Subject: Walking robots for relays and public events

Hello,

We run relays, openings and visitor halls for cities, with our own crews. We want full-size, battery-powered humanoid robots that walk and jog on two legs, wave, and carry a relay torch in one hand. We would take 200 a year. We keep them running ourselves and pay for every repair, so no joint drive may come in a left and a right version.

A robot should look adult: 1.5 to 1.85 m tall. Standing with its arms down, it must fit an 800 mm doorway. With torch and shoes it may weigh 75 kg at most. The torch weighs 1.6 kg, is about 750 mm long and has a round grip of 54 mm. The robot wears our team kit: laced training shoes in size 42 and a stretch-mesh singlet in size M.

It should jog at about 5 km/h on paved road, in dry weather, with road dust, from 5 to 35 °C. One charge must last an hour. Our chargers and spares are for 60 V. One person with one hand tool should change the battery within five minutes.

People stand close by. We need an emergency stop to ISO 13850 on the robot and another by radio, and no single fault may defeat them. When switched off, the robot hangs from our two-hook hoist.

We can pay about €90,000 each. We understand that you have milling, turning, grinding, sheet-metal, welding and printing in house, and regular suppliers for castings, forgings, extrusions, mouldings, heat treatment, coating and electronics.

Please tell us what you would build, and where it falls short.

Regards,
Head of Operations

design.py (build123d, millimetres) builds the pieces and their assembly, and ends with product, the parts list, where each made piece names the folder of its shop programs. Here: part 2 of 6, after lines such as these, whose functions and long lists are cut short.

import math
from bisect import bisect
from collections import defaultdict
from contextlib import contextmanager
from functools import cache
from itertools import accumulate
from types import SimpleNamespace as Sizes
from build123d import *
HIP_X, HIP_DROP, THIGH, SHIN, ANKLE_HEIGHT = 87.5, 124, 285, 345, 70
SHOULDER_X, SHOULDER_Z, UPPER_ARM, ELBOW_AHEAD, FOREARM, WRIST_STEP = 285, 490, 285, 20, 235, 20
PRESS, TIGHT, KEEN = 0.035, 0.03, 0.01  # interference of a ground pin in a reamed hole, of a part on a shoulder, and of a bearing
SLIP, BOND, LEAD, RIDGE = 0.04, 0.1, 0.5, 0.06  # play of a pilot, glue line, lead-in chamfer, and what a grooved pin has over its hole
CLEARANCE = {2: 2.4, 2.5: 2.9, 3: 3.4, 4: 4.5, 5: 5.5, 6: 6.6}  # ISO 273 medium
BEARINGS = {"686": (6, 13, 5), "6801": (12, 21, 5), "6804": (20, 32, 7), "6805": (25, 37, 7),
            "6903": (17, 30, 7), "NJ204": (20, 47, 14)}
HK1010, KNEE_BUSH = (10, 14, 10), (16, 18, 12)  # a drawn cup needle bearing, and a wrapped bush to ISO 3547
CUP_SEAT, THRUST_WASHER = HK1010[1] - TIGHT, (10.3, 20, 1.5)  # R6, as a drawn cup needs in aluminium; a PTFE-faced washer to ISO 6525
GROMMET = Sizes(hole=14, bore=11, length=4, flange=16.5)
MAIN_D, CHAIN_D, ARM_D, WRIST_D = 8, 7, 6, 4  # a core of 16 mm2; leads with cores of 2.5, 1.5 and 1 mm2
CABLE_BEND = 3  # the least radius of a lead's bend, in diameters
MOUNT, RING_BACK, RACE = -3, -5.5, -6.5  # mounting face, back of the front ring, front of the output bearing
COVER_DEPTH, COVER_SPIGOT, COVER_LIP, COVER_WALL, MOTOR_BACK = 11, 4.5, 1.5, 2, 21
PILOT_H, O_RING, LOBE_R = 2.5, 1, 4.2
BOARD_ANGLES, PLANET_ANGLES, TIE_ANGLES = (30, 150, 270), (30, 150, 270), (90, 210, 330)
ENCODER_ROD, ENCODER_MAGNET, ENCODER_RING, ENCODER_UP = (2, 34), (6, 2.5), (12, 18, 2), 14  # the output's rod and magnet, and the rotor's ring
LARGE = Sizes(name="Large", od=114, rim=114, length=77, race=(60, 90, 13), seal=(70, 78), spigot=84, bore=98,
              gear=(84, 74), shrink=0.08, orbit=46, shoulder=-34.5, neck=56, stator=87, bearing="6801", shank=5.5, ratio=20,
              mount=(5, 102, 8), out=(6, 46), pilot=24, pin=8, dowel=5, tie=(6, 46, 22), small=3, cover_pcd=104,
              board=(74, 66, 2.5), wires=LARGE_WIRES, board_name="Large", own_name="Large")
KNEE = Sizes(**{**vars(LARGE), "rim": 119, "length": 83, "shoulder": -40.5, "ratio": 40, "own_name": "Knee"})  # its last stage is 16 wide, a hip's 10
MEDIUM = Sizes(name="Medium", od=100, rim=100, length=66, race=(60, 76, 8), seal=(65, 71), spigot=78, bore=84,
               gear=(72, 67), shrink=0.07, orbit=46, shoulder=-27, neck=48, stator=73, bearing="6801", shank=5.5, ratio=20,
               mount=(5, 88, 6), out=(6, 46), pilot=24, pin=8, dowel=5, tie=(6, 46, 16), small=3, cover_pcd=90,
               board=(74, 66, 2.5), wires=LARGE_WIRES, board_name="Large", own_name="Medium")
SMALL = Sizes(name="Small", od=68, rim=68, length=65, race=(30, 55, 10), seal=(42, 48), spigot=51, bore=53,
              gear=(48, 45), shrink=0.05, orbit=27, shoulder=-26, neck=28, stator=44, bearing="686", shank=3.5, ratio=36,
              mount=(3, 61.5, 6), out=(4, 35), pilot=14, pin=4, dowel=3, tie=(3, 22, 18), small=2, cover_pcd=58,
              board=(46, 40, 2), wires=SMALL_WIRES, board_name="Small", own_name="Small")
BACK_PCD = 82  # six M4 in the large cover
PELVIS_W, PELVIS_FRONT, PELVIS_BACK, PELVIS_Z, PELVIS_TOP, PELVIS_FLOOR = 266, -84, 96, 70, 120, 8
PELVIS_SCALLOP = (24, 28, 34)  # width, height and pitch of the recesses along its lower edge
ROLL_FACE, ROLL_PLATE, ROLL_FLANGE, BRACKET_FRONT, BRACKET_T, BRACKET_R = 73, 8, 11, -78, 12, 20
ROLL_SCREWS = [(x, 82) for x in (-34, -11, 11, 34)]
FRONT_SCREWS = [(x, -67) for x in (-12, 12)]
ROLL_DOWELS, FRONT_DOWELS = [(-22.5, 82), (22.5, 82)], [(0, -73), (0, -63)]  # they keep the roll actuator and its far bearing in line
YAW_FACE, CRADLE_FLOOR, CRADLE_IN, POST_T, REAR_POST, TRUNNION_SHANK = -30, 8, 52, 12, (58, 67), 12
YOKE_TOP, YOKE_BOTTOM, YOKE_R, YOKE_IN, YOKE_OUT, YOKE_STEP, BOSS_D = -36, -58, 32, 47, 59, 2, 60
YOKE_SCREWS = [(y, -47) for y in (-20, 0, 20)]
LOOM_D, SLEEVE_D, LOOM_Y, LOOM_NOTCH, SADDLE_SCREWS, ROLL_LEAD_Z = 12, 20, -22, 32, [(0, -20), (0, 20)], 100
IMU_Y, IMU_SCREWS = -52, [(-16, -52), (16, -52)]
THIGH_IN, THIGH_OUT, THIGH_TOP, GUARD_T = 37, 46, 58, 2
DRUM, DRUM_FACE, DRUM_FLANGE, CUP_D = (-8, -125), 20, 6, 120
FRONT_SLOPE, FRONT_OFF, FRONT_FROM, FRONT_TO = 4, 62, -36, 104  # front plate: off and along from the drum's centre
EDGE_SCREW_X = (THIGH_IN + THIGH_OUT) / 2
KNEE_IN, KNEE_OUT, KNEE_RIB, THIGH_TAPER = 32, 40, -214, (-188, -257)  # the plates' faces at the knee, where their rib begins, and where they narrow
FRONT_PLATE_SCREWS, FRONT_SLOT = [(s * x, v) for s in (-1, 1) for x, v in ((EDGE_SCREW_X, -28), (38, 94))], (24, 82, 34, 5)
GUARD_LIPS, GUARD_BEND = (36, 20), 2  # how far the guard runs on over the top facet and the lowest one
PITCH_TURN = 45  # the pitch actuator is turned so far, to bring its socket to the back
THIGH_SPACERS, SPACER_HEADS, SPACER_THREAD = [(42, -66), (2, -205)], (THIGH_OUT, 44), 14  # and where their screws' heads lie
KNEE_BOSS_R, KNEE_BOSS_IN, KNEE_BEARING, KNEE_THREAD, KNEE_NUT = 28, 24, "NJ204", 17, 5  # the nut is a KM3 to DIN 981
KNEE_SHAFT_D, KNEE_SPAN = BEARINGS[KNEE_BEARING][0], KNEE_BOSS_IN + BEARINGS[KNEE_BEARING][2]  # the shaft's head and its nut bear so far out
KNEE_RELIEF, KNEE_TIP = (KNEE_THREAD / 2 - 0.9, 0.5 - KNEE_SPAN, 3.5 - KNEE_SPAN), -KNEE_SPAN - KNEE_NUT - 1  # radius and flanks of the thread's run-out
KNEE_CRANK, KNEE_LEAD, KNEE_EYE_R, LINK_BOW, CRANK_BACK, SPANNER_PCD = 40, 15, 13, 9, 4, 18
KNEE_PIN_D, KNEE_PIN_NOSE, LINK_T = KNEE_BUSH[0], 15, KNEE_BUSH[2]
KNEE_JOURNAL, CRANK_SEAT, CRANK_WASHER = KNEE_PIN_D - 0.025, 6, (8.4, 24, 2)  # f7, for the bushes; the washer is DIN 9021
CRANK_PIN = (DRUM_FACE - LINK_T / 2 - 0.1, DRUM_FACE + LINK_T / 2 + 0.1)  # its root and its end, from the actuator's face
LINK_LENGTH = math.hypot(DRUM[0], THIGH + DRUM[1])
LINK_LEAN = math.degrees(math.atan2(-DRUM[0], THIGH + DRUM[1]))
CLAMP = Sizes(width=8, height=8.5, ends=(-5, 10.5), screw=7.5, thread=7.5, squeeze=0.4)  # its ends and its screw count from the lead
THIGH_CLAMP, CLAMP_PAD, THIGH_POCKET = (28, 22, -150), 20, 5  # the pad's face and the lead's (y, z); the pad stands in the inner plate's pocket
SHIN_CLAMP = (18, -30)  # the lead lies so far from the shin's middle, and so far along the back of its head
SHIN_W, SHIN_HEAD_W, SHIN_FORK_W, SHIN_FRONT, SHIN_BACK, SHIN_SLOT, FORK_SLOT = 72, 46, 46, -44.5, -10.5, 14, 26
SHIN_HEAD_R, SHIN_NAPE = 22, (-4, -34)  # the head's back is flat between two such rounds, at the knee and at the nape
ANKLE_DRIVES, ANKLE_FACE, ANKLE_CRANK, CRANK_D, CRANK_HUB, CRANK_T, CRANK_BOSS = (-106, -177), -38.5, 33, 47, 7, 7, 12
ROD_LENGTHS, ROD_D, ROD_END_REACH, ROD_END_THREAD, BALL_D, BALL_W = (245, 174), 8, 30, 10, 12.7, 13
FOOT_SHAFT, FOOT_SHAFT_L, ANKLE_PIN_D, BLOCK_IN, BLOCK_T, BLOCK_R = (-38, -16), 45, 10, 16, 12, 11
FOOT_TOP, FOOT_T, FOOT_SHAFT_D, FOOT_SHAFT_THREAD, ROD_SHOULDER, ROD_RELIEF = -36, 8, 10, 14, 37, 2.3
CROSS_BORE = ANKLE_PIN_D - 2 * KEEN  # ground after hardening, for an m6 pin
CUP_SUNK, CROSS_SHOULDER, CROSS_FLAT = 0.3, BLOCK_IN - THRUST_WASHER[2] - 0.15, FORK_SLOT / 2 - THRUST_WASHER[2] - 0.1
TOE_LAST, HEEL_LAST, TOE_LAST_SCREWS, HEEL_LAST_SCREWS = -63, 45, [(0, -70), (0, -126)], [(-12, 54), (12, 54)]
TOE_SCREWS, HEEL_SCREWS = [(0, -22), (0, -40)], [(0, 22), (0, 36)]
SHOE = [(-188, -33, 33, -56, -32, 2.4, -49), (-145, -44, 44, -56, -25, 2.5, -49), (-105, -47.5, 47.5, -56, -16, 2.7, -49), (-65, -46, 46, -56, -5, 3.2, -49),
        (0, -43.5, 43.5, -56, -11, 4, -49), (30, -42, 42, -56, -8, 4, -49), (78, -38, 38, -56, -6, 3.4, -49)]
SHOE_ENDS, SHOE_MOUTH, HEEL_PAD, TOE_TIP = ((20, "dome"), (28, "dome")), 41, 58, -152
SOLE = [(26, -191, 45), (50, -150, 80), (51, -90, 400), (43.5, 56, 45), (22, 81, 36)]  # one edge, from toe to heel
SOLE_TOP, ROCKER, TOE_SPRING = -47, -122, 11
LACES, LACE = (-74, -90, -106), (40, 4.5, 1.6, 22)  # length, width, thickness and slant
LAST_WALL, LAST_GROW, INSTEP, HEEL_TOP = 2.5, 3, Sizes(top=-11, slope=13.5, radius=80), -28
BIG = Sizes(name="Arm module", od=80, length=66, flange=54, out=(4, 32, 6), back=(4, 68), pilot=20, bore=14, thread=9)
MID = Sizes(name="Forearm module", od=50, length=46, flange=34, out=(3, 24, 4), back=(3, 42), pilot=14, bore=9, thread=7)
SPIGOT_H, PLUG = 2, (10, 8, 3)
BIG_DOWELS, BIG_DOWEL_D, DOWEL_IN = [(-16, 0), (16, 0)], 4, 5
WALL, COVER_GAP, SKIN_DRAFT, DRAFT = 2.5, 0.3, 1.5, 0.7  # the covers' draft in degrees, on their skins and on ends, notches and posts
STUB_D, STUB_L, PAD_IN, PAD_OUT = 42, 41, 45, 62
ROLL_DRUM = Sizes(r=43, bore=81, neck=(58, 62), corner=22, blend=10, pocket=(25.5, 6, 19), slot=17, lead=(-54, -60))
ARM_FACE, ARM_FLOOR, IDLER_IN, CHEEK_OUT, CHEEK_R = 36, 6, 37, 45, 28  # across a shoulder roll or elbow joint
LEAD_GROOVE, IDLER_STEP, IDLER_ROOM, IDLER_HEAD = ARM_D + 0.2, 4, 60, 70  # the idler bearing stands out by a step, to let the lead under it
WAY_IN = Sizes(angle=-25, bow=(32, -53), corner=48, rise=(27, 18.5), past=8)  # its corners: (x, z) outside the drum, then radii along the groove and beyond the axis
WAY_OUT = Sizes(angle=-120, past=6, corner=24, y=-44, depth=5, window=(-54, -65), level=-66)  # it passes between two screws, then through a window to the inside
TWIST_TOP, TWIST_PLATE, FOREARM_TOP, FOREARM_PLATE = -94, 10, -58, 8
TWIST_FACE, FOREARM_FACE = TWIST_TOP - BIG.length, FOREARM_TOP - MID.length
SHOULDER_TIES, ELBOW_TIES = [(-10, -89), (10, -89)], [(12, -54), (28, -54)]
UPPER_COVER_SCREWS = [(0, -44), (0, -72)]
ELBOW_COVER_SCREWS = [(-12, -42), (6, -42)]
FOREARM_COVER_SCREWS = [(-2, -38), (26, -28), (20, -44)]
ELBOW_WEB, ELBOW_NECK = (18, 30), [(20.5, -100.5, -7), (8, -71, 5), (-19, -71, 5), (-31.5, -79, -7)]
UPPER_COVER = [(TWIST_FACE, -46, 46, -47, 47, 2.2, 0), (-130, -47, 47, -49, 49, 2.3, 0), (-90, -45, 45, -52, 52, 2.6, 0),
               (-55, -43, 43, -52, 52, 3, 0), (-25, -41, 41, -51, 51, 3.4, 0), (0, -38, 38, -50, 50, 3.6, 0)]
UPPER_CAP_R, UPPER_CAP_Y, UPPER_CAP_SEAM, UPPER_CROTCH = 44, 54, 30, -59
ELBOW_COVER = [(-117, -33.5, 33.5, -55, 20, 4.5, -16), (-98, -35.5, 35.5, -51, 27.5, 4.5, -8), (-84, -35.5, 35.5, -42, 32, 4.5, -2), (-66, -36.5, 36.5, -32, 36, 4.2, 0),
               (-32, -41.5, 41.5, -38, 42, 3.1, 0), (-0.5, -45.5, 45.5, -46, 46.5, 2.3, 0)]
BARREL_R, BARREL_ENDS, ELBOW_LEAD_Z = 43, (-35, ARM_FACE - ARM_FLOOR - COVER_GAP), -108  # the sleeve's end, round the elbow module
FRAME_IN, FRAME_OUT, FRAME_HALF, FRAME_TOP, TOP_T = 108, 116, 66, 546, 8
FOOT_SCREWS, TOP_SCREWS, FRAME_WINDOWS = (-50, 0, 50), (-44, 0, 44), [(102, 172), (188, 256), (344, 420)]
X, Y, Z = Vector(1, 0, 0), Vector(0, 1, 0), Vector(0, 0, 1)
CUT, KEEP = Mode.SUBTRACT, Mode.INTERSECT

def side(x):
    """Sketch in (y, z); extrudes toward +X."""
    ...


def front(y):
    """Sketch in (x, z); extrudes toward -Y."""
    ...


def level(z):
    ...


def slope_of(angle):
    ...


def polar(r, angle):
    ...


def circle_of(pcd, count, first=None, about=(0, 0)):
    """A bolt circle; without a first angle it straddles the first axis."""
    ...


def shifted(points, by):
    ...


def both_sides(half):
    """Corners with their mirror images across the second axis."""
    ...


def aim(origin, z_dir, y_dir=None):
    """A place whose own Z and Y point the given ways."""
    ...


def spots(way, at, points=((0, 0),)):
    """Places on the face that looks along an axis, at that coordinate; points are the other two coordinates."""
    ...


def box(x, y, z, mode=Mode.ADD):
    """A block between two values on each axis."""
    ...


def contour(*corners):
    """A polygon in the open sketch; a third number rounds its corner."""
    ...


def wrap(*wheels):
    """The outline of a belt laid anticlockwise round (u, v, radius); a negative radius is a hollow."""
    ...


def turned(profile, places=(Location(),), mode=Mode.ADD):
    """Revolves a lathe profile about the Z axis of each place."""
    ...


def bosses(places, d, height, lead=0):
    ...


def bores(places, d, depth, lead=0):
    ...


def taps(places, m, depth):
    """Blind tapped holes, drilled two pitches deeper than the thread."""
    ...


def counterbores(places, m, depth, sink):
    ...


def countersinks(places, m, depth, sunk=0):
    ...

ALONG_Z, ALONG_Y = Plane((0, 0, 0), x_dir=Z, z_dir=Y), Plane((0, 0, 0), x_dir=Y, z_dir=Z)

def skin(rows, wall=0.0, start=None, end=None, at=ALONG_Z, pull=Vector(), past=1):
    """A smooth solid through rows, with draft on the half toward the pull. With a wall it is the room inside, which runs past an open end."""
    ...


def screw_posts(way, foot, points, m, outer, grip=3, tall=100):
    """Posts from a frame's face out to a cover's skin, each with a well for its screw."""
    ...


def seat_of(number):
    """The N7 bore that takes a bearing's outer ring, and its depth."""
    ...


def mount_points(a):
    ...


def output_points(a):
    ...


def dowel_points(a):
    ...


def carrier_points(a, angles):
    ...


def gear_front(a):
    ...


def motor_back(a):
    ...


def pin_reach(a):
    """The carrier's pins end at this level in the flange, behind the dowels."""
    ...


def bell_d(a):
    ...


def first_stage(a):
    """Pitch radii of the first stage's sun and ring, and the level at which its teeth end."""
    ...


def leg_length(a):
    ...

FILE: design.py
def make_gear_carrier(a):
    """The carriers and planets of both stages, drawn as one at their pitch circles"""
    sun, ring, end = first_stage(a)
    top, orbit, planet = gear_front(a), a.orbit / 2, (a.gear[1] - a.orbit) / 2 - 0.3
    lip, legs = (3 * a.race[0] + a.race[1]) / 8, spots(Z, gear_front(a), carrier_points(a, TIE_ANGLES))
    with BuildPart() as carrier:
        turned([(0, top), (lip, top), (lip, top - 3), (orbit - planet - 0.3, top - 3), (orbit - planet - 0.3, a.shoulder + 2),
                (ring - 0.1, a.shoulder + 2), (ring - 0.1, a.shoulder - 0.5), (0, a.shoulder - 0.5)])
        bosses(spots(-Z, top - 2, [polar(orbit, angle) for angle in PLANET_ANGLES]), 2 * planet, top - a.shoulder - 5)
        bosses(spots(-Z, top, carrier_points(a, TIE_ANGLES)), 2 * a.tie[0], leg_length(a))
        bosses(spots(Z, top, carrier_points(a, PLANET_ANGLES)), a.pin - BOND, pin_reach(a) - 0.6 - top)
        bosses(spots(-Z, a.shoulder, [polar((ring + sun) / 2, angle) for angle in PLANET_ANGLES]), ring - sun - 0.6, a.shoulder - end)
        bores(legs, a.tie[0], leg_length(a))
        bores(spots(Z, ENCODER_UP + ENCODER_ROD[1] - a.length), ENCODER_ROD[0] + SLIP, ENCODER_ROD[1])
    return carrier.part


def make_gear_sun(a):
    """Hollow for the output encoder's rod."""
    sun, _, end = first_stage(a)
    with BuildPart() as gear:
        bosses(spots(Z, end), 2 * sun, a.shoulder - 0.8 - end)
        with BuildSketch(level(end)):
            RegularPolygon((a.shank - BOND) / 2, 6, major_radius=False)
        extrude(amount=motor_back(a) - 2 - end)
        bores(spots(Z, a.shoulder), ENCODER_ROD[0] + 0.3, a.length)
    return gear.part


def make_stator(a):
    """Lamination stack with a winding head at each end."""
    top, back, bore, rim = a.shoulder - 3.5, motor_back(a), (a.neck + 0.1) / 2, a.stator / 2
    with BuildPart() as stator:
        turned([(bore, top - 2), (bore + 2, top - 2), (bore + 2, top), (rim - 1.5, top), (rim - 1.5, top - 2), (rim, top - 2), (rim, back + 2),
                (rim - 1.5, back + 2), (rim - 1.5, back), (bore + 2, back), (bore + 2, back + 2), (bore, back + 2)])
    return stator.part


def make_rotor(a):
    """Back iron with its magnets."""
    top, back, magnets, rim = a.shoulder - 5, motor_back(a), a.stator / 2 + 0.5, a.bore / 2 - 1
    with BuildPart() as rotor:
        turned([(magnets, top), (rim, top), (rim, back - 4.5), (bell_d(a) / 2, back - 4.5), (bell_d(a) / 2, back - 1.5), (magnets, back - 1.5)])
    return rotor.part


def make_o_ring(a):
    """Its cord is drawn with six sides"""
    with BuildPart() as ring:
        turned(circle_of(O_RING, 6, 0, (a.od / 2 - COVER_LIP - O_RING / 2, 0)))
    return ring.part


def output_boss(a, place, reach, d, seat=None):
    """What every link has where it meets a leg actuator: a boss, a pilot, six holes and three dowel holes.
    The place is the actuator's own; the link's far face lies at z = reach, and the screws' heads sit at z = seat."""
    m = a.out[0]
    turned([(0, -PILOT_H), ((a.pilot - SLIP) / 2, -PILOT_H, LEAD), ((a.pilot - SLIP) / 2, 0), (d / 2, 0), (d / 2, reach), (0, reach)], [place])
    mouths = [place * p for p in spots(Z, reach, output_points(a))]
    if seat == reach:
        bores(mouths, CLEARANCE[m], reach)
    else:
        counterbores(mouths, m, reach, reach - (seat or 2 * m))
    bores([place * p for p in spots(-Z, 0, dowel_points(a))], a.dowel + SLIP, a.dowel + 2)


# ================================================================ pelvis and hip
ROLL_PLACE = aim((0, ROLL_FACE, 0), -Y, Z)
YAW_PLACE = aim((0, 0, YAW_FACE), -Z, X)
PITCH_FACE = THIGH_IN - MOUNT


def both_hips(points):
    return [(s * (HIP_X + x), y) for s in (1, -1) for x, y in points]


def frame_points(ys):
    return [(s * (FRAME_IN + FRAME_OUT) / 2, y) for s in (1, -1) for y in ys]


def make_pelvis():
    """A deep tray: the hips hang under its floor, the trunk's side plates stand on it."""
    half, floor = PELVIS_W / 2, PELVIS_Z + PELVIS_FLOOR
    with BuildPart() as pelvis:
        for inset, z, mode in ((0, PELVIS_Z, Mode.ADD), (4, floor, CUT)):
            with BuildSketch(level(z)):
                w, y0, y1 = half - inset, PELVIS_FRONT + inset, PELVIS_BACK - inset
                contour((-w, y0, 28 - inset), (w, y0, 28 - inset), (w, y1, 13 - inset), (-w, y1, 13 - inset))
            extrude(amount=PELVIS_TOP - z, mode=mode)
        with BuildSketch(level(floor)), Locations((-50, 14), (50, 14)):
            RectangleRounded(76, 84, 14)
        extrude(amount=-PELVIS_FLOOR, mode=CUT)
        with BuildSketch(front(PELVIS_FRONT + 1.5)):
            with Locations((-50, 102), (50, 102)):
                RectangleRounded(92, 24, 6)
            with Locations((0, PELVIS_Z)), GridLocations(PELVIS_SCALLOP[2], 1, 6, 1):
                RectangleRounded(*PELVIS_SCALLOP[:2], 6)
        extrude(amount=1.5, mode=CUT)
        bores(spots(Z, floor, both_hips(ROLL_SCREWS + FRONT_SCREWS)), CLEARANCE[5], PELVIS_FLOOR)
        bores(spots(-Z, PELVIS_Z, both_hips(ROLL_DOWELS + FRONT_DOWELS)), 4 + SLIP, PELVIS_FLOOR, LEAD)
        bores(spots(Z, floor, IMU_SCREWS), CLEARANCE[3], PELVIS_FLOOR)
        box((-half, half), (LOOM_Y - LOOM_NOTCH / 2, LOOM_Y + LOOM_NOTCH / 2), (floor, PELVIS_TOP), CUT)
        bores(spots(Y, PELVIS_BACK, both_hips([(0, ROLL_LEAD_Z)])), GROMMET.hole, 4)  # for the roll actuators' leads
        bores(spots(Z, floor, [(0, IMU_Y)]), GROMMET.hole, PELVIS_FLOOR)
        countersinks(spots(-Z, PELVIS_Z, frame_points(FOOT_SCREWS)), 4, PELVIS_FLOOR)
    return pelvis.part


def make_roll_bracket():
    """Hangs the roll actuator behind the hip."""
    back = ROLL_FACE - MOUNT
    with BuildPart() as bracket:
        with BuildSketch(front(back)):
            wrap((0, 0, LARGE.od / 2 + 2), (46, PELVIS_Z, 0), (-46, PELVIS_Z, 0))
        extrude(amount=ROLL_PLATE)
        box((-42, 42), (back, back + 14), (PELVIS_Z - ROLL_FLANGE, PELVIS_Z))
        bores(spots(Y, back), LARGE.spigot, ROLL_PLATE, LEAD)
        countersinks(spots(-Y, back - ROLL_PLATE, mount_points(LARGE)), 5, ROLL_PLATE)
        bores(spots(Z, PELVIS_Z, ROLL_SCREWS), 5, ROLL_FLANGE)
        bores(spots(Z, PELVIS_Z, ROLL_DOWELS), 4, DOWEL_IN + 1)
    return bracket.part


def make_trunnion_bracket():
    """Holds the bright bearing in front of the hip."""
    back = BRACKET_FRONT + BRACKET_T
    seat, width = seat_of("6903")
    with BuildPart() as bracket:
        with BuildSketch(front(back)):
            wrap((0, 0, BRACKET_R), (BRACKET_R, PELVIS_Z, 0), (-BRACKET_R, PELVIS_Z, 0))
        extrude(amount=BRACKET_T)
        box((-BRACKET_R, BRACKET_R), (back, back + 7), (PELVIS_Z - 16, PELVIS_Z))
        with BuildSketch(front(BRACKET_FRONT + 4)), Locations((-9, 42), (9, 42)):
            RectangleRounded(12, 40, 4.5)
        extrude(amount=4, mode=CUT)
        bores(spots(-Y, BRACKET_FRONT), seat, width, LEAD)
        bores(spots(-Y, BRACKET_FRONT), round(seat) - 4, BRACKET_T)
        taps(spots(Z, PELVIS_Z, FRONT_SCREWS), 5, 11.5)
        bores(spots(Z, PELVIS_Z, FRONT_DOWELS), 4, DOWEL_IN + 1)
    return bracket.part


def make_cradle():
    """Turned by the roll actuator; the yaw actuator stands on its floor."""
    top = YAW_FACE - MOUNT
    bottom, nose, rear, fore = top - CRADLE_FLOOR, -CRADLE_IN - POST_T, 33, 18
    with BuildPart() as cradle:
        with BuildSketch(level(bottom)):
            wrap((0, 0, CRADLE_IN), (rear, REAR_POST[1], 0), (-rear, REAR_POST[1], 0), (0, 0, CRADLE_IN), (-fore, nose, 0), (fore, nose, 0))
        extrude(amount=CRADLE_FLOOR)
        for (y0, y1), r in ((REAR_POST, rear), ((nose, -CRADLE_IN), fore)):
            with BuildSketch(front(y1)):
                wrap((0, 0, r), (-r, bottom, 0), (r, bottom, 0))
            extrude(amount=y1 - y0)
        output_boss(LARGE, ROLL_PLACE, ROLL_FACE - REAR_POST[0], BOSS_D, seat=ROLL_FACE - REAR_POST[0])
        bores(spots(Z, top), MEDIUM.spigot, CRADLE_FLOOR, LEAD)
        countersinks([YAW_PLACE * p for p in spots(Z, MOUNT + CRADLE_FLOOR, mount_points(MEDIUM))], 5, CRADLE_FLOOR)
        bores(spots(-Y, nose), TRUNNION_SHANK, POST_T, LEAD)
        bores(spots(-Y, nose, [p for p in output_points(LARGE) if p[1] < -1]), 8, POST_T)  # for the driver
    return cradle.part


def trunnion_profile():
    bore, _, width = BEARINGS["6903"]
    collar, shank = -BRACKET_FRONT - width - CRADLE_IN - POST_T, (TRUNNION_SHANK + PRESS) / 2
    return [(3, 1 - POST_T), (shank, 1 - POST_T, LEAD), (shank, 0), (10.5, 0), (10.5, collar), ((bore + KEEN) / 2, collar),
            ((bore + KEEN) / 2, collar + width, LEAD), (3, collar + width)]


def make_trunnion():
    with BuildPart() as trunnion:
        turned(trunnion_profile())
    return trunnion.part


def make_yoke_bar():
    end = YOKE_IN + YOKE_STEP
    with BuildPart() as bar:
        box((-end, end), (-YOKE_R, YOKE_R), (YOKE_BOTTOM, YOKE_TOP))
        output_boss(MEDIUM, YAW_PLACE, YAW_FACE - YOKE_BOTTOM, BOSS_D)
        with BuildSketch(front(YOKE_R)), Locations((0, YOKE_BOTTOM + 5 - 180)):
            Circle(180)
        extrude(amount=2 * YOKE_R, mode=CUT)
        for s in (1, -1):
            taps(spots(s * X, s * end, YOKE_SCREWS), 6, 14)
    return bar.part


def yoke_arm():
    """The plate that both arms of the yoke share, on the +X side, rebated for the bar."""
    with BuildSketch(side(YOKE_IN)) as plate:
        wrap((0, -HIP_DROP, YOKE_R), (YOKE_R, YOKE_TOP, 0), (-YOKE_R, YOKE_TOP, 0))
    extrude(plate.sketch, YOKE_OUT - YOKE_IN)
    box((YOKE_IN, YOKE_IN + YOKE_STEP), (-YOKE_R, YOKE_R), (YOKE_BOTTOM, YOKE_TOP), CUT)
    counterbores(spots(X, YOKE_OUT, YOKE_SCREWS), 6, YOKE_OUT - YOKE_IN, 6.2)
    with BuildSketch(side(YOKE_OUT), mode=Mode.PRIVATE) as panel, Locations((0, -74)):
        RectangleRounded(46, 24, 6)
    extrude(panel.sketch, -4, mode=CUT)


def make_drive_arm():
    with BuildPart() as arm:
        yoke_arm()
        output_boss(LARGE, aim((PITCH_FACE, 0, -HIP_DROP), X, -Z), YOKE_OUT - PITCH_FACE, BOSS_D)
    return arm.part


def make_idler_arm():
    """Its journal slides into the thigh's bearing and is bonded: the pitch actuator leaves no room for an anvil behind the inner ring."""
    bore, _, width = BEARINGS["6805"]
    with BuildPart() as arm:
        yoke_arm()
        bosses(spots(-X, YOKE_IN, [(0, -HIP_DROP)]), bore + 3.5, YOKE_IN - THIGH_OUT)
        bosses(spots(-X, THIGH_OUT, [(0, -HIP_DROP)]), bore - SLIP, width, LEAD)
        bores(spots(X, YOKE_OUT, [(0, -HIP_DROP)]), 16, YOKE_OUT - THIGH_OUT + width)
        bores(spots(X, YOKE_OUT, shifted(SADDLE_SCREWS, (0, -HIP_DROP))), 4, YOKE_OUT - YOKE_IN)
    return arm.part


def make_loom_saddle(height):
    """An open strap with this room under it; the loom runs along X."""
    width = max(height, LOOM_D)
    r, axis = width / 2 + 2.5, height - width / 2
    with BuildPart() as saddle:
        with BuildSketch(side(-5)):
            wrap((0, axis, r), (-r, 0, 0), (r, 0, 0))
            contour((-25, 0), (25, 0), (25, 2), (-25, 2))
            with Locations((0, axis - width)):
                SlotCenterToCenter(2 * width, width, rotation=90, mode=CUT)
        extrude(amount=10)
        bores(spots(Z, 2, SADDLE_SCREWS), CLEARANCE[4], 2)
    return saddle.part


def make_lead_clamp():
    """A block that one screw draws down on a lead; the lead runs along X."""
    with BuildPart() as clamp:
        box((-CLAMP.width / 2, CLAMP.width / 2), CLAMP.ends, (0, CLAMP.height))
        with BuildSketch(side(0)):
            SlotOverall(2 * (CHAIN_D - CLAMP.squeeze), CHAIN_D, rotation=90)
        extrude(amount=CLAMP.width, both=True, mode=CUT)
        bores([CLAMP_SCREW * Pos(0, 0, CLAMP.height)], CLEARANCE[3], CLAMP.height)
    return clamp.part


# ================================================================ thigh and knee
CLAMP_SCREW = Pos(0, CLAMP.screw, 0)
FRONT_PLACE = Pos(0, *DRUM) * Rot(FRONT_SLOPE, 0, 0) * aim((0, -FRONT_OFF, 0), -Y, -Z)
FACET = THIGH_TOP * math.tan(math.radians(22.5))
GUARD_SCREWS = [Rot(angle, 0, 0) * aim((x, 0, THIGH_TOP), Z) for angle in (45, 90) for x in (-EDGE_SCREW_X, EDGE_SCREW_X)]

def thigh_half_width(z):
    start, end = THIGH_TAPER
    return THIGH_OUT + (KNEE_OUT - THIGH_OUT) * (z - start) / (end - start)


def spacer_screws(s):
    return [aim((s * x, *point), s * X) for x, point in zip(SPACER_HEADS, THIGH_SPACERS)]


def thigh_clamp(s):
    """The seat of the lead's clamp on the inner plate; s = -1 is the right leg's."""
    return aim((-s * THIGH_CLAMP[0], *THIGH_CLAMP[1:]), s * X)


def thigh_plate(s):
    """The side plate at +X or -X, which narrows to its knee boss, with the holes that both plates have."""
    top, bottom = [tuple((FRONT_PLACE * Pos(0, v, 0)).position)[1:] for v in (FRONT_FROM - 2, FRONT_TO)]
    seat, width = seat_of(KNEE_BEARING)
    with BuildSketch(side(s * THIGH_IN), mode=Mode.PRIVATE) as plate:
        contour((FACET, THIGH_TOP, 2), (-FACET, THIGH_TOP, 2), (-THIGH_TOP, FACET, 2), (-THIGH_TOP, -FACET, 2), (-40, -42, 6), (-40, -68, 6), top, bottom,
                (-KNEE_BOSS_R - 2, -THIGH + 14, 30), (-KNEE_BOSS_R - 2, -THIGH - KNEE_BOSS_R - 1, 28), (KNEE_BOSS_R + 2, -THIGH - KNEE_BOSS_R - 1, 28),
                (KNEE_BOSS_R + 2, -THIGH + 40, 60), (THIGH_TOP - 2, -150, 60), (THIGH_TOP, FACET, 2))
    extrude(plate.sketch, s * (THIGH_OUT - THIGH_IN))
    with BuildSketch(side(s * THIGH_IN), mode=Mode.PRIVATE) as rib:
        add(plate.sketch_local)
        with BuildSketch(mode=KEEP):  # along the front edge and round the boss; the bent shin passes behind it
            contour((-80, KNEE_RIB), (-48, KNEE_RIB, 6), (-28, -252, 12), (60, -252), (60, -2 * THIGH), (-80, -2 * THIGH))
    extrude(rib.sketch, s * (KNEE_IN - THIGH_IN))
    with BuildSketch(front(0), mode=Mode.PRIVATE) as taper:
        contour(*((s * x, z) for x, z in ((THIGH_OUT, THIGH_TAPER[0]), (KNEE_OUT, THIGH_TAPER[1]), (KNEE_OUT, -2 * THIGH), (THIGH_OUT, -2 * THIGH))))
    extrude(taper.sketch, 2 * THIGH_TOP, both=True, mode=CUT)
    knee = [(0, -THIGH)]
    bosses(spots(-s * X, s * THIGH_IN, knee), 2 * KNEE_BOSS_R, THIGH_IN - KNEE_BOSS_IN)
    bores(spots(-s * X, s * KNEE_BOSS_IN, knee), seat, width, LEAD)
    bores(spots(s * X, s * THIGH_OUT, knee), round(seat) - 4, THIGH_OUT - THIGH_IN)
    countersinks(spacer_screws(s), 5, THIGH_OUT - THIGH_IN, sunk=THIGH_OUT - min(SPACER_HEADS))
    edge = [FRONT_PLACE * p for p in spots(Z, 0, FRONT_PLATE_SCREWS)] + GUARD_SCREWS
    taps([p for p in edge if s * p.position.X > 0], 3, 7)


def make_outer_thigh_plate(s=1):
    """Its cup takes the knee actuator; s = -1 is the right leg's."""
    flange = DRUM_FACE - MOUNT
    seat, width = seat_of("6805")
    with BuildPart() as plate:
        thigh_plate(1)
        bosses(spots(-X, THIGH_IN, [DRUM]), CUP_D, THIGH_IN - flange + DRUM_FLANGE)
        bores(spots(X, THIGH_OUT, [DRUM]), LARGE.od + 0.6, THIGH_OUT - flange, LEAD)
        bores(spots(X, flange, [DRUM]), LARGE.spigot, DRUM_FLANGE, LEAD)
        countersinks(spots(-X, flange - DRUM_FLANGE, circle_of(*LARGE.mount[1:], about=DRUM)), 5, DRUM_FLANGE)
        bores(spots(X, THIGH_OUT), seat, width, LEAD)
        bores(spots(X, THIGH_OUT), round(seat) - 4, THIGH_OUT - THIGH_IN)
        countersinks(spots(X, THIGH_OUT, circle_of(BACK_PCD, 6, PITCH_TURN)), 4, THIGH_OUT - THIGH_IN)
        if s < 0:
            mirror(about=Plane.YZ, mode=Mode.REPLACE)
    return plate.part


def make_inner_thigh_plate(s=1):
    """Carries the pitch actuator by its front ring, and the clamp of the ankles' lead on a pad."""
    with BuildPart() as plate:
        thigh_plate(-1)
        with BuildSketch(side(-THIGH_IN)):
            contour((-56, -92, 8), (-28, -76, 8), (44, -84, 8), (44, -150, 8), (32, -186, 8), (-55, -182, 8))
        extrude(amount=-THIGH_POCKET, mode=CUT)
        pad = THIGH_IN + THIGH_POCKET - THIGH_CLAMP[0]
        bosses([thigh_clamp(1) * Pos(0, sum(CLAMP.ends) / 2, -pad)], CLAMP_PAD, pad)
        taps([thigh_clamp(1) * CLAMP_SCREW], 3, CLAMP.thread)
        bores(spots(X, -THIGH_IN), LARGE.spigot, THIGH_OUT - THIGH_IN, LEAD)
        countersinks(spots(-X, -THIGH_OUT, mount_points(LARGE)), 5, THIGH_OUT - THIGH_IN)
        if s < 0:
            mirror(about=Plane.YZ, mode=Mode.REPLACE)
    return plate.part


def spacer_profile():
    return [(0, -THIGH_IN), (6, -THIGH_IN, LEAD), (6, THIGH_IN, LEAD), (0, THIGH_IN)]


def make_thigh_spacer():
    with BuildPart() as spacer:
        turned(spacer_profile())
        for s in (1, -1):
            taps(spots(s * Z, s * THIGH_IN), 5, SPACER_THREAD)
    return spacer.part


def make_front_plate():
    with BuildPart() as plate:
        with BuildSketch():
            top, foot = ((FRONT_PLACE * Pos(0, v, 0)).position.Z for v in (FRONT_FROM, FRONT_TO))
            bend = FRONT_FROM + (FRONT_TO - FRONT_FROM) * (THIGH_TAPER[0] - top) / (foot - top)
            half = [(THIGH_OUT, FRONT_FROM, 3), (THIGH_OUT, bend), (thigh_half_width(foot), FRONT_TO, 3)]
            contour(*both_sides(half))
            with Locations(*FRONT_PLATE_SCREWS):
                Circle(CLEARANCE[3] / 2, mode=CUT)
            with Locations(FRONT_SLOT[:2]):
                SlotOverall(*FRONT_SLOT[2:], mode=CUT)
        extrude(amount=GUARD_T)
    return plate.part


def make_hip_guard():
    """Four facets of bent sheet over the pitch actuator."""
    with BuildPart() as guard:
        with BuildSketch(side(-THIGH_OUT)):
            faces = []
            for apothem, r in ((THIGH_TOP + GUARD_T, GUARD_BEND + GUARD_T), (THIGH_TOP, GUARD_BEND)):
                corner, end = apothem / math.cos(math.radians(22.5)), Vector(polar(apothem, 225)) + Vector(polar(FACET - GUARD_LIPS[1], 135))
                faces.append([(GUARD_LIPS[0] - FACET, apothem), *((*polar(corner, 112.5 + 45 * k), r) for k in range(3)), (end.X, end.Y)])
            contour(*faces[0], *faces[1][::-1])
        extrude(amount=2 * THIGH_OUT)
        bores([p * Pos(0, 0, GUARD_T) for p in GUARD_SCREWS], CLEARANCE[3], GUARD_T)
    return guard.part


def make_knee_crank(journal=KNEE_JOURNAL):
    """Steel, with its pin in one piece with it; a washer and a screw keep the link on."""
    (root, end), pin = CRANK_PIN, [(0, KNEE_CRANK)]
    reach = root - 1.4
    with BuildPart() as crank:
        with BuildSketch(level(CRANK_BACK)):
            wrap((0, 0, BOSS_D / 2 + 1), (0, KNEE_CRANK, KNEE_EYE_R))
        extrude(amount=reach - CRANK_BACK)
        output_boss(KNEE, Location(), reach, BOSS_D, CRANK_SEAT)
        bores(spots(Z, reach), 16, reach + PILOT_H)
        bosses(spots(Z, reach, pin), CRANK_WASHER[1], root - reach)
        bosses(spots(Z, root, pin), journal, end - root, LEAD + (journal - KNEE_JOURNAL) / 2)
        taps(spots(Z, end, pin), 8, 10)
    return crank.part


def make_knee_link():
    """Bowed near its lower eye, to pass the knee shaft at the bent end of the range."""
    knuckle = -LINK_LENGTH + KNEE_CRANK
    with BuildPart() as link:
        with BuildSketch(side(-LINK_T / 2)):
            wrap((0, 0, KNEE_EYE_R), (-LINK_BOW - 15, -40, -12), (-LINK_BOW + 22, knuckle, 30), (0, -LINK_LENGTH, KNEE_EYE_R),
                 (-LINK_BOW + 32, knuckle, -24), (22, -40, -16))
        extrude(amount=LINK_T)
        bores(spots(X, LINK_T / 2, [(0, 0), (0, -LINK_LENGTH)]), KNEE_BUSH[1], LINK_T, LEAD)
    return link.part


def shin_pin_profile():
    """The link's bush runs on the ground middle; the nose is thinner, and passes through the bush."""
    run, tight, nose = KNEE_JOURNAL / 2, (KNEE_PIN_D + PRESS) / 2, (KNEE_PIN_NOSE + PRESS) / 2
    end, slot = SHIN_HEAD_W / 2 - 0.5, SHIN_SLOT / 2
    return [(0, end), (tight, end, LEAD), (tight, slot), (run, slot), (run, -slot), (nose, -slot), (nose, -end, LEAD), (0, -end)]


def make_shin_pin():
    with BuildPart() as pin:
        turned(shin_pin_profile())
    return pin.part


def knee_shaft_profile():
    r, thread, (relief, start, shoulder) = (KNEE_SHAFT_D + KEEN) / 2, KNEE_THREAD / 2, KNEE_RELIEF
    return [(0, KNEE_SPAN + 5), (13, KNEE_SPAN + 5, LEAD), (13, KNEE_SPAN), (r, KNEE_SPAN), (r, shoulder, LEAD), (relief, shoulder),
            (relief, start), (thread, start), (thread, KNEE_TIP, 1), (0, KNEE_TIP)]


def make_knee_shaft():
    with BuildPart() as shaft:
        turned(knee_shaft_profile())
        bores(spots(Z, KNEE_SPAN + 5, circle_of(SPANNER_PCD, 2, 0)), 4, 4)  # for a pin spanner
    return shaft.part


def make_knee_nut():
    with BuildPart() as nut:
        with BuildSketch():
            Circle(14)
            Circle(KNEE_THREAD / 2, mode=CUT)
            with PolarLocations(14, 4):
                Rectangle(4, 4, mode=CUT)
        extrude(amount=KNEE_NUT)
    return nut.part


# ================================================================ shin, ankle and foot
KNEE_LEVER = polar(KNEE_CRANK, 90 + KNEE_LEAD + LINK_LEAN)


def shin_clamp(s):
    """The seat of the lead's clamp on the back of the shin's head; s = -1 is the right leg's."""
    lean = math.degrees(math.atan(SHIN_NAPE[0] / SHIN_NAPE[1]))
    return Rot(-lean, 0, 0) * aim((-s * SHIN_CLAMP[0], SHIN_HEAD_R, SHIN_CLAMP[1]), Y, s * X)


def make_shin():
    upper, lower = ANKLE_DRIVES
    mount, w = ANKLE_FACE - MOUNT, SHIN_W / 2
    drives = [(0, z) for z in ANKLE_DRIVES]
    with BuildPart() as shin:
        with BuildSketch(side(-w)):
            wrap((0, 0, SHIN_HEAD_R), (*KNEE_LEVER, KNEE_EYE_R), (SHIN_FRONT + 30, -62, 30), (SHIN_FRONT + 30, lower - 35, 30), (-55, -SHIN + 30, -40),
                 (0, -SHIN, 14), (-26, -SHIN + 75, 40), (SHIN_BACK + 20, lower - 32, -20), (SHIN_BACK + 20, upper + 32, -20), (*SHIN_NAPE, SHIN_HEAD_R))
        extrude(amount=SHIN_W)
        with BuildSketch(front(40)):
            head, fork = SHIN_HEAD_W / 2, SHIN_FORK_W / 2
            half = [(fork, -SHIN - 20), (fork, -SHIN + 50, 60), (w, lower - 40, 60), (w, -52, 12), (head, -36, 9), (head, 60)]
            contour(*both_sides(half))
        extrude(amount=100, mode=KEEP)
        with BuildSketch(front(40)):
            with Locations((0, 26)):
                RectangleRounded(SHIN_SLOT, 120, 6.5)
            with Locations((0, -SHIN - 12)):
                RectangleRounded(FORK_SLOT, 100, 6.5)
        extrude(amount=100, mode=CUT)
        with BuildSketch(front(40)):
            contour((-27, lower - 41, 7), (-17, -SHIN + 50, 7), (17, -SHIN + 50, 7), (27, lower - 41, 7))
        extrude(amount=40 + 14, mode=CUT)
        with BuildSketch(front(40)), Locations((0, -56)):
            RectangleRounded(44, 24, 7)
        extrude(amount=40 + 28, mode=CUT)
        bores(spots(Y, 40, drives), SMALL.od + 0.4, 40 - mount)
        bores(spots(Y, mount, drives), SMALL.spigot, PILOT_H + 0.5, LEAD)
        bores(spots(-Y, SHIN_FRONT, drives), CRANK_D + 2, mount - SHIN_FRONT)
        for drive in drives:
            counterbores(spots(-Y, SHIN_FRONT, circle_of(*SMALL.mount[1:], about=drive)), 3, mount - SHIN_FRONT, 3.3)
        for s, pin in ((1, KNEE_PIN_D), (-1, KNEE_PIN_NOSE)):
            bosses(spots(s * X, s * head), KNEE_SHAFT_D + 6, KNEE_BOSS_IN - head)  # for the bearing's inner ring
            bores(spots(s * X, s * KNEE_BOSS_IN), KNEE_SHAFT_D, KNEE_BOSS_IN, LEAD)
            bores(spots(s * X, s * head, [KNEE_LEVER]), pin, head, LEAD)
            bores(spots(s * X, s * fork, [(0, -SHIN)]), CUP_SEAT, fork, LEAD)
            taps([shin_clamp(s) * CLAMP_SCREW], 3, CLAMP.thread)  # each leg uses its inner one
    return shin.part


def make_ankle_crank():
    reach = CRANK_HUB + CRANK_T
    with BuildPart() as crank:
        with BuildSketch(level(CRANK_HUB)):
            wrap((0, 0, CRANK_D / 2), (0, ANKLE_CRANK, 8))
        extrude(amount=CRANK_T)
        output_boss(SMALL, Location(), reach, CRANK_D)
        bosses(spots(Z, reach, [(0, ANKLE_CRANK)]), 13, CRANK_BOSS)  # so tall that the long rod passes the lower crank
        bores(spots(Z, reach + CRANK_BOSS, [(0, ANKLE_CRANK)]), 6, CRANK_T + CRANK_BOSS)
    return crank.part


def rod_profile(length):
    """M6 at both ends, with a run-out groove; z = 0 is the upper ball."""
    end, shoulder = ROD_END_REACH - ROD_END_THREAD, ROD_SHOULDER
    half = [(0, end), (3, end, 0.6), (3, shoulder - 2), (ROD_RELIEF, shoulder - 2), (ROD_RELIEF, shoulder), (ROD_D / 2, shoulder, LEAD)]
    return [(p[0], -p[1], *p[2:]) for p in half] + [(p[0], p[1] - length, *p[2:]) for p in half[::-1]]


def make_ankle_rod(length):
    with BuildPart() as rod:
        turned(rod_profile(length))
    return rod.part


def make_rod_end():
    """The eye lies about Y, the shank points down."""
    with BuildPart() as end:
        with BuildSketch(front(3)):
            Circle(9)
        extrude(amount=6)
        turned([(0, -7), (2.9, -7), (2.9, -10), (5, -14), (5, -ROD_END_REACH), (0, -ROD_END_REACH)])
        Sphere(BALL_D / 2 + 0.03, rotation=(90, 0, 0), mode=CUT)
        bores(spots(-Z, -ROD_END_REACH), 6, ROD_END_THREAD + 3)
    return end.part


def make_rod_ball():
    with BuildPart() as ball:
        Sphere(BALL_D / 2)
        Cylinder(4, BALL_W)
        Cylinder(3.02, BALL_W, mode=CUT)
    return ball.part


def cross_profile():
    r = ANKLE_PIN_D / 2
    end, collar = BLOCK_IN + CUP_SUNK + HK1010[2], THRUST_WASHER[1] / 2
    half = [(0, end), (r, end, LEAD), (r, CROSS_SHOULDER), (collar, CROSS_SHOULDER), (collar, 10), (15, 10, 1)]
    return half + [(p[0], -p[1], *p[2:]) for p in half[::-1]]


def make_ankle_cross(bore=CROSS_BORE):
    """Its two trunnions are the roll axis; the pitch pin is pressed through its flats. Shoulders and flats run on thrust washers."""
    with BuildPart() as cross:
        turned(cross_profile())
        box((-CROSS_FLAT, CROSS_FLAT), (-20, 20), (-30, 30), KEEP)
        bores(spots(X, CROSS_FLAT), bore, 2 * CROSS_FLAT, LEAD + (CROSS_BORE - bore) / 2)
    return cross.part


def make_foot_block(toe):
    """Pillow block of the roll axis. The one in front has a lug for the shaft that the rods pull on."""
    s = -1 if toe else 1
    with BuildPart() as block:
        with BuildSketch(front(s * BLOCK_IN)):
            wrap((0, 0, BLOCK_R), (-BLOCK_R, FOOT_TOP, 0), (BLOCK_R, FOOT_TOP, 0))
        extrude(amount=-s * BLOCK_T)
        far, top = (FOOT_SHAFT[0] - 9, FOOT_SHAFT[1] + 8) if toe else (42, FOOT_TOP + 14)
        box((-BLOCK_R, BLOCK_R), (s * (BLOCK_IN + BLOCK_T), far), (FOOT_TOP, top))
        bores(spots(-s * Y, s * BLOCK_IN), CUP_SEAT, CUP_SUNK + HK1010[2], LEAD)
        bores(spots(-s * Y, s * BLOCK_IN), HK1010[0] + 1, BLOCK_T)
        taps(spots(-Z, FOOT_TOP, TOE_SCREWS if toe else HEEL_SCREWS), 5, 9.5)
        if toe:
            bores(spots(X, BLOCK_R, [FOOT_SHAFT]), FOOT_SHAFT_D, 2 * BLOCK_R, LEAD)
    return block.part


def foot_shaft_profile():
    r, end = (FOOT_SHAFT_D + PRESS) / 2, FOOT_SHAFT_L / 2
    return [(0, -end), (r, -end, LEAD), (r, BLOCK_R), (r + 1.5, BLOCK_R), (r + 1.5, end, LEAD), (0, end)]


def make_foot_shaft():
    with BuildPart() as shaft:
        turned(foot_shaft_profile())
        for s in (1, -1):
            taps(spots(s * Z, s * FOOT_SHAFT_L / 2), 6, FOOT_SHAFT_THREAD)
    return shaft.part


def foot_outline(grow=0.0):
    wrap((0, 36, 30 + grow), (-12, -110, 26 + grow), (0, TOE_TIP + 24, 24 + grow), (12, -110, 26 + grow))


def make_foot_plate():
    with BuildPart() as plate:
        with BuildSketch(level(FOOT_TOP)):
            foot_outline()
            with Locations((-15, -98), (15, -98)):
                SlotOverall(56, 16, rotation=90, mode=CUT)
        extrude(amount=-FOOT_T)
        countersinks(spots(-Z, FOOT_TOP - FOOT_T, TOE_SCREWS + HEEL_SCREWS), 5, FOOT_T)
        countersinks(spots(-Z, FOOT_TOP - FOOT_T, TOE_LAST_SCREWS + HEEL_LAST_SCREWS), 3, FOOT_T)
    return plate.part


def shoe_room(wall, y=(-250, 150)):
    """The room in the shoe, less a wall, from the insole up and over a stretch of its length; its faces are plain arcs"""
    with BuildPart(mode=Mode.PRIVATE) as room:
        with BuildSketch(level(FOOT_TOP - FOOT_T)):
            foot_outline(LAST_GROW - wall)
        extrude(amount=(HEEL_TOP if y[0] > 0 else 0) - wall - FOOT_TOP + FOOT_T)
        if y[0] < 0:
            with Locations(Pos(0, TOE_LAST, INSTEP.top) * Rot(INSTEP.slope, 0, 0) * Pos(0, 0, -INSTEP.radius)):
                Cylinder(INSTEP.radius - wall, 400, rotation=(90, 0, 0), mode=KEEP)
        box((-70, 70), y, (-ANKLE_HEIGHT, 20), KEEP)
    return room.part


def make_last(toe):
    """Two blocks on the foot plate fill the shoe: the hollow one in front has the instep that the laces pull on."""
    screws = TOE_LAST_SCREWS if toe else HEEL_LAST_SCREWS
    with BuildPart() as last:
        add(shoe_room(BOND, (-250, TOE_LAST) if toe else (HEEL_LAST, 150)))
        if toe:
            with BuildPart(mode=Mode.PRIVATE) as hollow:
                add(shoe_room(BOND + LAST_WALL, (screws[1][1] + 5, screws[0][1] - 5)))
                box((-LAST_WALL / 2, LAST_WALL / 2), (-250, 0), (FOOT_TOP, 20), CUT)
            add(hollow.part, mode=CUT)
        with BuildSketch(level(FOOT_TOP)):
            foot_outline(0.2)
        extrude(amount=-FOOT_T, mode=CUT)
        bores(spots(-Z, FOOT_TOP, screws), 4, 7)
    return last.part


def make_shoe():
    """A training shoe: a low upper with crossed laces, on a foam sole that lifts at the toe."""
    ground = -ANKLE_HEIGHT
    with BuildPart(mode=Mode.PRIVATE) as laces:
        with BuildSketch(level(HEEL_TOP - 10)):
            for slant in (LACE[3], -LACE[3]):
                with Locations(*[(0, y) for y in LACES]):
                    Rectangle(*LACE[:2], rotation=slant)
        extrude(amount=40)
        add(skin(SHOE, -LACE[2], *SHOE_ENDS, ALONG_Y), mode=KEEP)
    with BuildPart() as shoe:
        with BuildSketch(level(ground)):
            contour(*both_sides(SOLE))
        extrude(amount=FOOT_TOP - ground)
        with BuildSketch(side(0)):
            contour((100, ground), (100, SOLE_TOP + 6), (ROCKER, SOLE_TOP - 1, 400), (-200, SOLE_TOP + TOE_SPRING / 2), (-200, ground + TOE_SPRING), (ROCKER, ground, 400))
        extrude(amount=60, both=True, mode=KEEP)
        add(skin(SHOE, 0, *SHOE_ENDS, ALONG_Y))
        add(laces.part)
        for stretch in ((-250, TOE_LAST + 1), (HEEL_LAST - 1, 150)):
            add(shoe_room(0, stretch), mode=CUT)
        with BuildSketch(level(FOOT_TOP - FOOT_T)):
            contour(*both_sides([(SHOE_MOUTH, TOE_LAST + 1, 3), (SHOE_MOUTH, -30, 200), (33, HEEL_PAD, 24)]))
        extrude(amount=60, mode=CUT)
    return shoe.part


# ================================================================ bought joint modules
def module_outputs(u):
    return circle_of(*u.out[1:])


def module_backs(u, about=(0, 0), first=None):
    return circle_of(u.back[1], 4, first, about)


def plug_place(u):
    """The keyed twin plug, in and out, lies on the case's side near its back."""
    return aim((*polar(u.od / 2, 45), 7 - u.length), Vector(1, 1).normalized(), Z)


def make_module_case(u):
    """Motor, gear, encoders and driver in a sealed case; the output face is z = 0."""
    spigot, back = (u.pilot - SLIP) / 2, -u.length
    with BuildPart() as case:
        turned([(u.flange / 2 + 0.05, -1), (u.od / 2, -1, 1), (u.od / 2, back, 1), (spigot, back), (spigot, back - SPIGOT_H, 0.3), (u.bore / 2, back - SPIGOT_H),
                (u.bore / 2, back + 8), (u.bore / 2 + 2.05, back + 8), (u.bore / 2 + 2.05, -14.05), (u.flange / 2 + 2.05, -14.05),
                (u.flange / 2 + 2.05, -5.95), (u.flange / 2 + 0.05, -5.95)])
        with BuildSketch(Plane(plug_place(u)).offset(PLUG[2] - 0.6)):
            RectangleRounded(*PLUG[:2], 1)
        extrude(amount=-PLUG[2] - 1)
        bores(spots(-Z, back, module_backs(u)), u.back[0], u.thread)
    return case.part


def make_module_output(u):
    spigot, shaft = (u.pilot - SLIP) / 2, u.bore / 2 + 2
    with BuildPart() as output:
        turned([(u.bore / 2, SPIGOT_H), (spigot, SPIGOT_H, 0.3), (spigot, 0), (u.flange / 2, 0), (u.flange / 2, -6), (u.flange / 2 + 2, -6),
                (u.flange / 2 + 2, -14), (shaft, -14), (shaft, 8.2 - u.length), (u.bore / 2, 8.2 - u.length)])
        bores(spots(Z, 0, module_outputs(u)), u.out[0], u.thread)
        if u is BIG:
            bores(spots(Z, 0, BIG_DOWELS), BIG_DOWEL_D + SLIP, DOWEL_IN)
    return output.part


def dowel_holes(way, face, play=SLIP):
    """For the two dowels that carry a big module's torque."""
    bores(spots(way, face, BIG_DOWELS), BIG_DOWEL_D + play, DOWEL_IN + 1)


def seat_module(u, way, face, plate, about=(0, 0)):
    """Pilot bore and countersunk holes for a module that stands with its back on a face that looks this way."""
    far = face - plate * sum(way)
    bores(spots(way, face, [about]), u.pilot, plate, LEAD)
    countersinks(spots(-way, far, module_backs(u, about)), u.back[0], plate)


# ================================================================ shoulder, upper arm and elbow
def sleeve_profile(u, d, length, flange):
    """A spacer between a module's output and the next bracket, piloted at both ends."""
    spigot = (u.pilot - SLIP) / 2
    foot = [(flange / 2, 0, LEAD), (flange / 2, 5, 1), (d / 2, 5)] if flange > d else [(d / 2, 0, LEAD)]
    return [(u.pilot / 2, 0, LEAD), *foot, (d / 2, length, LEAD), (spigot, length), (spigot, length + SPIGOT_H, 0.3), (u.bore / 2, length + SPIGOT_H),
            (u.bore / 2, SPIGOT_H + 1), (u.pilot / 2, SPIGOT_H + 1)]


def make_sleeve(u, d, length, flange):
    with BuildPart() as sleeve:
        turned(sleeve_profile(u, d, length, flange))
        bores(spots(Z, length, module_outputs(u)), CLEARANCE[u.out[0]], length)
        if u is BIG:
            bores(spots(Z, length, BIG_DOWELS), BIG_DOWEL_D + SLIP, length)
    return sleeve.part


def idler_trunnion(way, about=(0, 0), step=0):
    """The journal for a fork's idler bearing, hollow for the leads."""
    (bore, _, width), shoulder = BEARINGS["6804"], IDLER_IN + step
    bosses(spots(way, ARM_FACE, [about]), bore + 3, shoulder - ARM_FACE)
    bosses(spots(way, shoulder, [about]), bore + KEEN, width, LEAD)
    bores(spots(way, shoulder + width, [about]), BIG.bore, shoulder + width)


def seat_on_floor(way, about=(0, 0), first=None):
    """A big module's seat on the floor of the shoulder housing or the elbow bracket."""
    bores(spots(-way, ARM_FACE - ARM_FLOOR, [about]), BIG.pilot, SPIGOT_H + 1, LEAD)
    countersinks(spots(way, ARM_FACE, module_backs(BIG, about, first)), 4, ARM_FLOOR)


GROOVE_IN = [(0, 0), polar(WAY_IN.corner, WAY_IN.angle), WAY_IN.bow]
GROOVE_OUT = [(0, 0), polar(WAY_OUT.corner, WAY_OUT.angle), (polar(WAY_OUT.corner, WAY_OUT.angle)[0], WAY_OUT.window[1])]
LEAD_WINDOW = [(GROOVE_OUT[1][0], z) for z in WAY_OUT.window]
TUNNEL_ROOF, GROOVE_FLOOR = ARM_FACE + IDLER_STEP, ARM_FACE - ARM_FLOOR - 0.5


def groove_line(corners):
    """The middle of a groove for the arm's lead."""
    with BuildLine(mode=Mode.PRIVATE) as middle:
        FilletPolyline(*corners, radius=CABLE_BEND * ARM_D)
    return middle.wire()


def make_shoulder_housing(grooved=True):
    """A drum round the roll module, which blends into a rounded neck for the stub.
    The arm's lead is bedded in silicone in the floor's groove, which passes under the idler bearing."""
    d, floor, half = ROLL_DRUM, ARM_FACE - ARM_FLOOR, ROLL_DRUM.neck[1] / 2
    blend, (wide, corner, deep) = -math.sqrt((d.r + d.blend + 0.1) ** 2 - (half + d.blend) ** 2), ROLL_DRUM.pocket
    with BuildPart() as housing:
        bosses(spots(-Y, ARM_FACE), 2 * d.r, 2 * ARM_FACE - 1)
        with BuildSketch(front(d.neck[0] / 2)):
            wrap((0, 0, d.r), (blend, half + d.blend, -d.blend), (-d.r - 0.5, half, 0), (-d.r - 0.5, -half, 0), (blend, -half - d.blend, -d.blend))
        extrude(amount=d.neck[0])
        with BuildSketch(side(-PAD_OUT)):
            RectangleRounded(*d.neck, d.corner)
        extrude(amount=PAD_OUT - d.r)
        bores(spots(-Y, -ARM_FACE), d.bore, ARM_FACE + floor)
        with BuildSketch(front(deep)), Locations((-PAD_IN, 0)):  # for the heads of the stub's screws
            RectangleRounded(PAD_IN, 2 * wide, corner, align=(Align.MIN, Align.CENTER))
        extrude(amount=2 * ARM_FACE, mode=CUT)
        box((-d.slot / 2, d.slot / 2), (-ARM_FACE, floor), (-d.r, 0), CUT)  # for the module's plug
        idler_trunnion(Y, step=IDLER_STEP)
        seat_on_floor(Y, first=0)
        bores(spots(-X, -PAD_OUT), BIG.pilot, PAD_OUT - PAD_IN)
        bores(spots(-X, -PAD_OUT, module_outputs(BIG)), CLEARANCE[4], PAD_OUT - PAD_IN)
        dowel_holes(-X, -PAD_OUT, play=0)
        bores([neck_lead(half + 5)], 7, half + 5)
        if grooved:
            with BuildSketch(front(TUNNEL_ROOF)):
                SlotArc(groove_line(GROOVE_IN), LEAD_GROOVE)
            extrude(amount=TUNNEL_ROOF - GROOVE_FLOOR, mode=CUT)
    return housing.part


def neck_lead(r):
    """A place on the hole by which the arm's lead leaves the housing's neck."""
    x, angle = ROLL_DRUM.lead
    return aim((x, *polar(r, angle)), Vector(0, *polar(1, angle)), X)

def drive_cheek_holes(way):
    bores(spots(way, -ARM_FACE), BIG.pilot, CHEEK_OUT - ARM_FACE, LEAD)
    counterbores(spots(-way, -CHEEK_OUT, module_outputs(BIG)), 4, CHEEK_OUT - ARM_FACE, 4.5)
    dowel_holes(way, -ARM_FACE)


def shoulder_cheek():
    wrap((0, 0, CHEEK_R), (-18, TWIST_TOP, 0), (18, TWIST_TOP, 0))


def elbow_cheek(end=FOREARM_TOP):
    wrap((0, 0, CHEEK_R), (ELBOW_AHEAD - 14, end, 0), (ELBOW_AHEAD + 14, end, 0))


def make_shoulder_fork(grooved=True):
    """Front cheek and cross plate of the upper arm; the twist module hangs under the plate.
    The arm's lead lies loose in the cheek's groove, under the cover, so that it can twist."""
    with BuildPart() as fork:
        with BuildSketch(front(-ARM_FACE)):
            shoulder_cheek()
        extrude(amount=CHEEK_OUT - ARM_FACE)
        box((-30, 30), (-ARM_FACE, IDLER_IN), (TWIST_TOP, TWIST_TOP + TWIST_PLATE))
        drive_cheek_holes(Y)
        seat_module(BIG, -Z, TWIST_TOP, TWIST_PLATE)
        taps(spots(Y, IDLER_IN, SHOULDER_TIES), 4, 10)
        bores(spots(-Y, -CHEEK_OUT, UPPER_COVER_SCREWS), 3, CHEEK_OUT - ARM_FACE)
        if grooved:
            with BuildSketch(front(-CHEEK_OUT)):
                SlotArc(groove_line(GROOVE_OUT), LEAD_GROOVE)
            extrude(amount=-WAY_OUT.depth, mode=CUT)
            with BuildSketch(front(-CHEEK_OUT)):
                SlotArc(Edge.make_line(*LEAD_WINDOW), LEAD_GROOVE)
            extrude(amount=ARM_FACE - CHEEK_OUT, mode=CUT)
    return fork.part


def idler_holes(way, ties, covers, step=0):
    seat, width = seat_of("6804")
    bores(spots(-way, IDLER_IN + step), seat, width, LEAD)
    bores(spots(way, CHEEK_OUT + step), round(seat) - 4, CHEEK_OUT - IDLER_IN)
    countersinks(spots(way, CHEEK_OUT, ties), 4, CHEEK_OUT - IDLER_IN)
    bores(spots(way, CHEEK_OUT, covers), 3, CHEEK_OUT - IDLER_IN)


def make_shoulder_cheek():
    """Its head is stepped outward, over the lead's bend into the hollow shaft."""
    with BuildPart() as cheek:
        with BuildSketch(front(CHEEK_OUT)):
            shoulder_cheek()
        extrude(amount=CHEEK_OUT - IDLER_IN)
        with BuildSketch(front(CHEEK_OUT)):
            shoulder_cheek()
            Circle(IDLER_HEAD / 2, mode=KEEP)
        extrude(amount=-IDLER_STEP)
        bores(spots(-Y, IDLER_IN), IDLER_ROOM, IDLER_STEP)
        idler_holes(Y, SHOULDER_TIES, UPPER_COVER_SCREWS, IDLER_STEP)
    return cheek.part


ELBOW_AT = (-ELBOW_AHEAD, -UPPER_ARM - TWIST_FACE)


def elbow_floor(grow=0.0):
    wrap((*ELBOW_AT, BIG.od / 2 + grow), *((y, z, r + grow) for y, z, r in ELBOW_NECK))


def make_elbow_bracket():
    """From the twist module's output down to the back of the elbow module."""
    with BuildPart() as bracket:
        with BuildSketch(side(ELBOW_WEB[0])):
            contour((-24, 0), (-24, -10), (-18, -82), (22, -82), (24, -10), (24, 0))
        extrude(amount=ELBOW_WEB[1] - ELBOW_WEB[0])
        box((-24, ELBOW_WEB[0]), (-24, 24), (-10, 0))
        with BuildSketch(side(ELBOW_WEB[1])):
            elbow_floor()
        extrude(amount=ARM_FLOOR)
        idler_trunnion(X, ELBOW_AT)
        seat_on_floor(X, ELBOW_AT)
        bores(spots(Z, 0), BIG.pilot, 10)
        bores(spots(Z, 0, module_outputs(BIG)), CLEARANCE[4], 10)
        dowel_holes(Z, 0)
        bores(spots(X, ELBOW_WEB[1], ELBOW_COVER_SCREWS), 3, ELBOW_WEB[1] - ELBOW_WEB[0])
    return bracket.part


def make_elbow_fork():
    with BuildPart() as fork:
        with BuildSketch(side(-CHEEK_OUT)):
            elbow_cheek()
        extrude(amount=CHEEK_OUT - ARM_FACE)
        box((-ARM_FACE, IDLER_IN), (ELBOW_AHEAD - 20, ELBOW_AHEAD + 20), (FOREARM_TOP, FOREARM_TOP + FOREARM_PLATE))
        drive_cheek_holes(X)
        seat_module(MID, -Z, FOREARM_TOP, FOREARM_PLATE, (0, ELBOW_AHEAD))
        taps(spots(X, IDLER_IN, ELBOW_TIES), 4, 10)
        bores(spots(-X, -CHEEK_OUT, FOREARM_COVER_SCREWS), 3, CHEEK_OUT - ARM_FACE)
    return fork.part


def make_elbow_cheek():
    with BuildPart() as cheek:
        with BuildSketch(side(IDLER_IN)):
            elbow_cheek(ELBOW_TIES[0][1] - 6)
        extrude(amount=CHEEK_OUT - IDLER_IN)
        idler_holes(X, ELBOW_TIES, FOREARM_COVER_SCREWS)
    return cheek.part


def round_cap(way, r, reach, edge, wall=0.0, seam=None):
    """A drum across a joint, drafted, with a rim and a ring seam in its face; with a wall it is the room inside."""
    r, reach, place = r - wall, reach - wall, [aim((0, 0, 0), way)]
    with BuildPart(mode=Mode.PRIVATE) as drum:
        rounded = seam and wall < WALL
        turned([(0, -5), (r + (reach + 5) * slope_of(DRAFT), -5), (r, reach) if rounded else (r, reach, 0.6 * (edge - wall)), (0, reach)], place)
        if rounded:
            fillet(drum.edges().filter_by(GeomType.CIRCLE).sort_by(Axis((0, 0, 0), way))[-1], edge - wall)
            turned([(seam - 0.8 - wall, reach), (seam - 0.4 - wall, reach - 0.6), (seam + 0.4 + wall, reach - 0.6), (seam + 0.8 + wall, reach)], place, CUT)
    return drum.part


def upper_arm_body(wall=0.0, past=1):
    return [skin(UPPER_COVER, wall, pull=Y, past=past), round_cap(Y, UPPER_CAP_R, UPPER_CAP_Y, 7, wall, UPPER_CAP_SEAM)]


def make_upper_arm_cover():
    """Front and back halves are alike: a round cap over the roll joint that runs down into the sleeve."""
    with BuildPart() as cover:
        add(upper_arm_body())
        outer = cover.part
        add(upper_arm_body(WALL), mode=CUT)
        with BuildSketch(side(-60)):
            contour((-1, UPPER_CROTCH - IDLER_IN * slope_of(DRAFT)), (IDLER_IN + 1, UPPER_CROTCH, 5), (IDLER_IN + 1, 60), (-1, 60))
        extrude(amount=120, mode=CUT)
        box((-60, 60), (-60, COVER_GAP / 2), (-200, 60), CUT)
        screw_posts(Y, CHEEK_OUT, UPPER_COVER_SCREWS, 3, outer)
    return cover.part


def sleeve_body(s, wall=0.0, past=1):
    """The sleeve and the barrel in which it ends; with a wall it is the room inside, which is open at the barrel's end."""
    r, end = BARREL_R - wall, abs(BARREL_ENDS[s > 0]) + (10 if wall == WALL else -wall)
    with BuildPart(mode=Mode.PRIVATE) as barrel:
        turned([(0, -5), (r + 45 * slope_of(DRAFT), -5), (r + (40 - end) * slope_of(DRAFT), end), (0, end)], spots(s * X, 0, [ELBOW_AT]))
    return [skin(ELBOW_COVER, wall, pull=s * X, past=past), barrel.part]


def elbow_floor_room():
    with BuildSketch(side(BARREL_ENDS[1]), mode=Mode.PRIVATE) as floor:
        elbow_floor(COVER_GAP)
    return extrude(floor.sketch, 20, taper=-DRAFT, mode=Mode.PRIVATE)
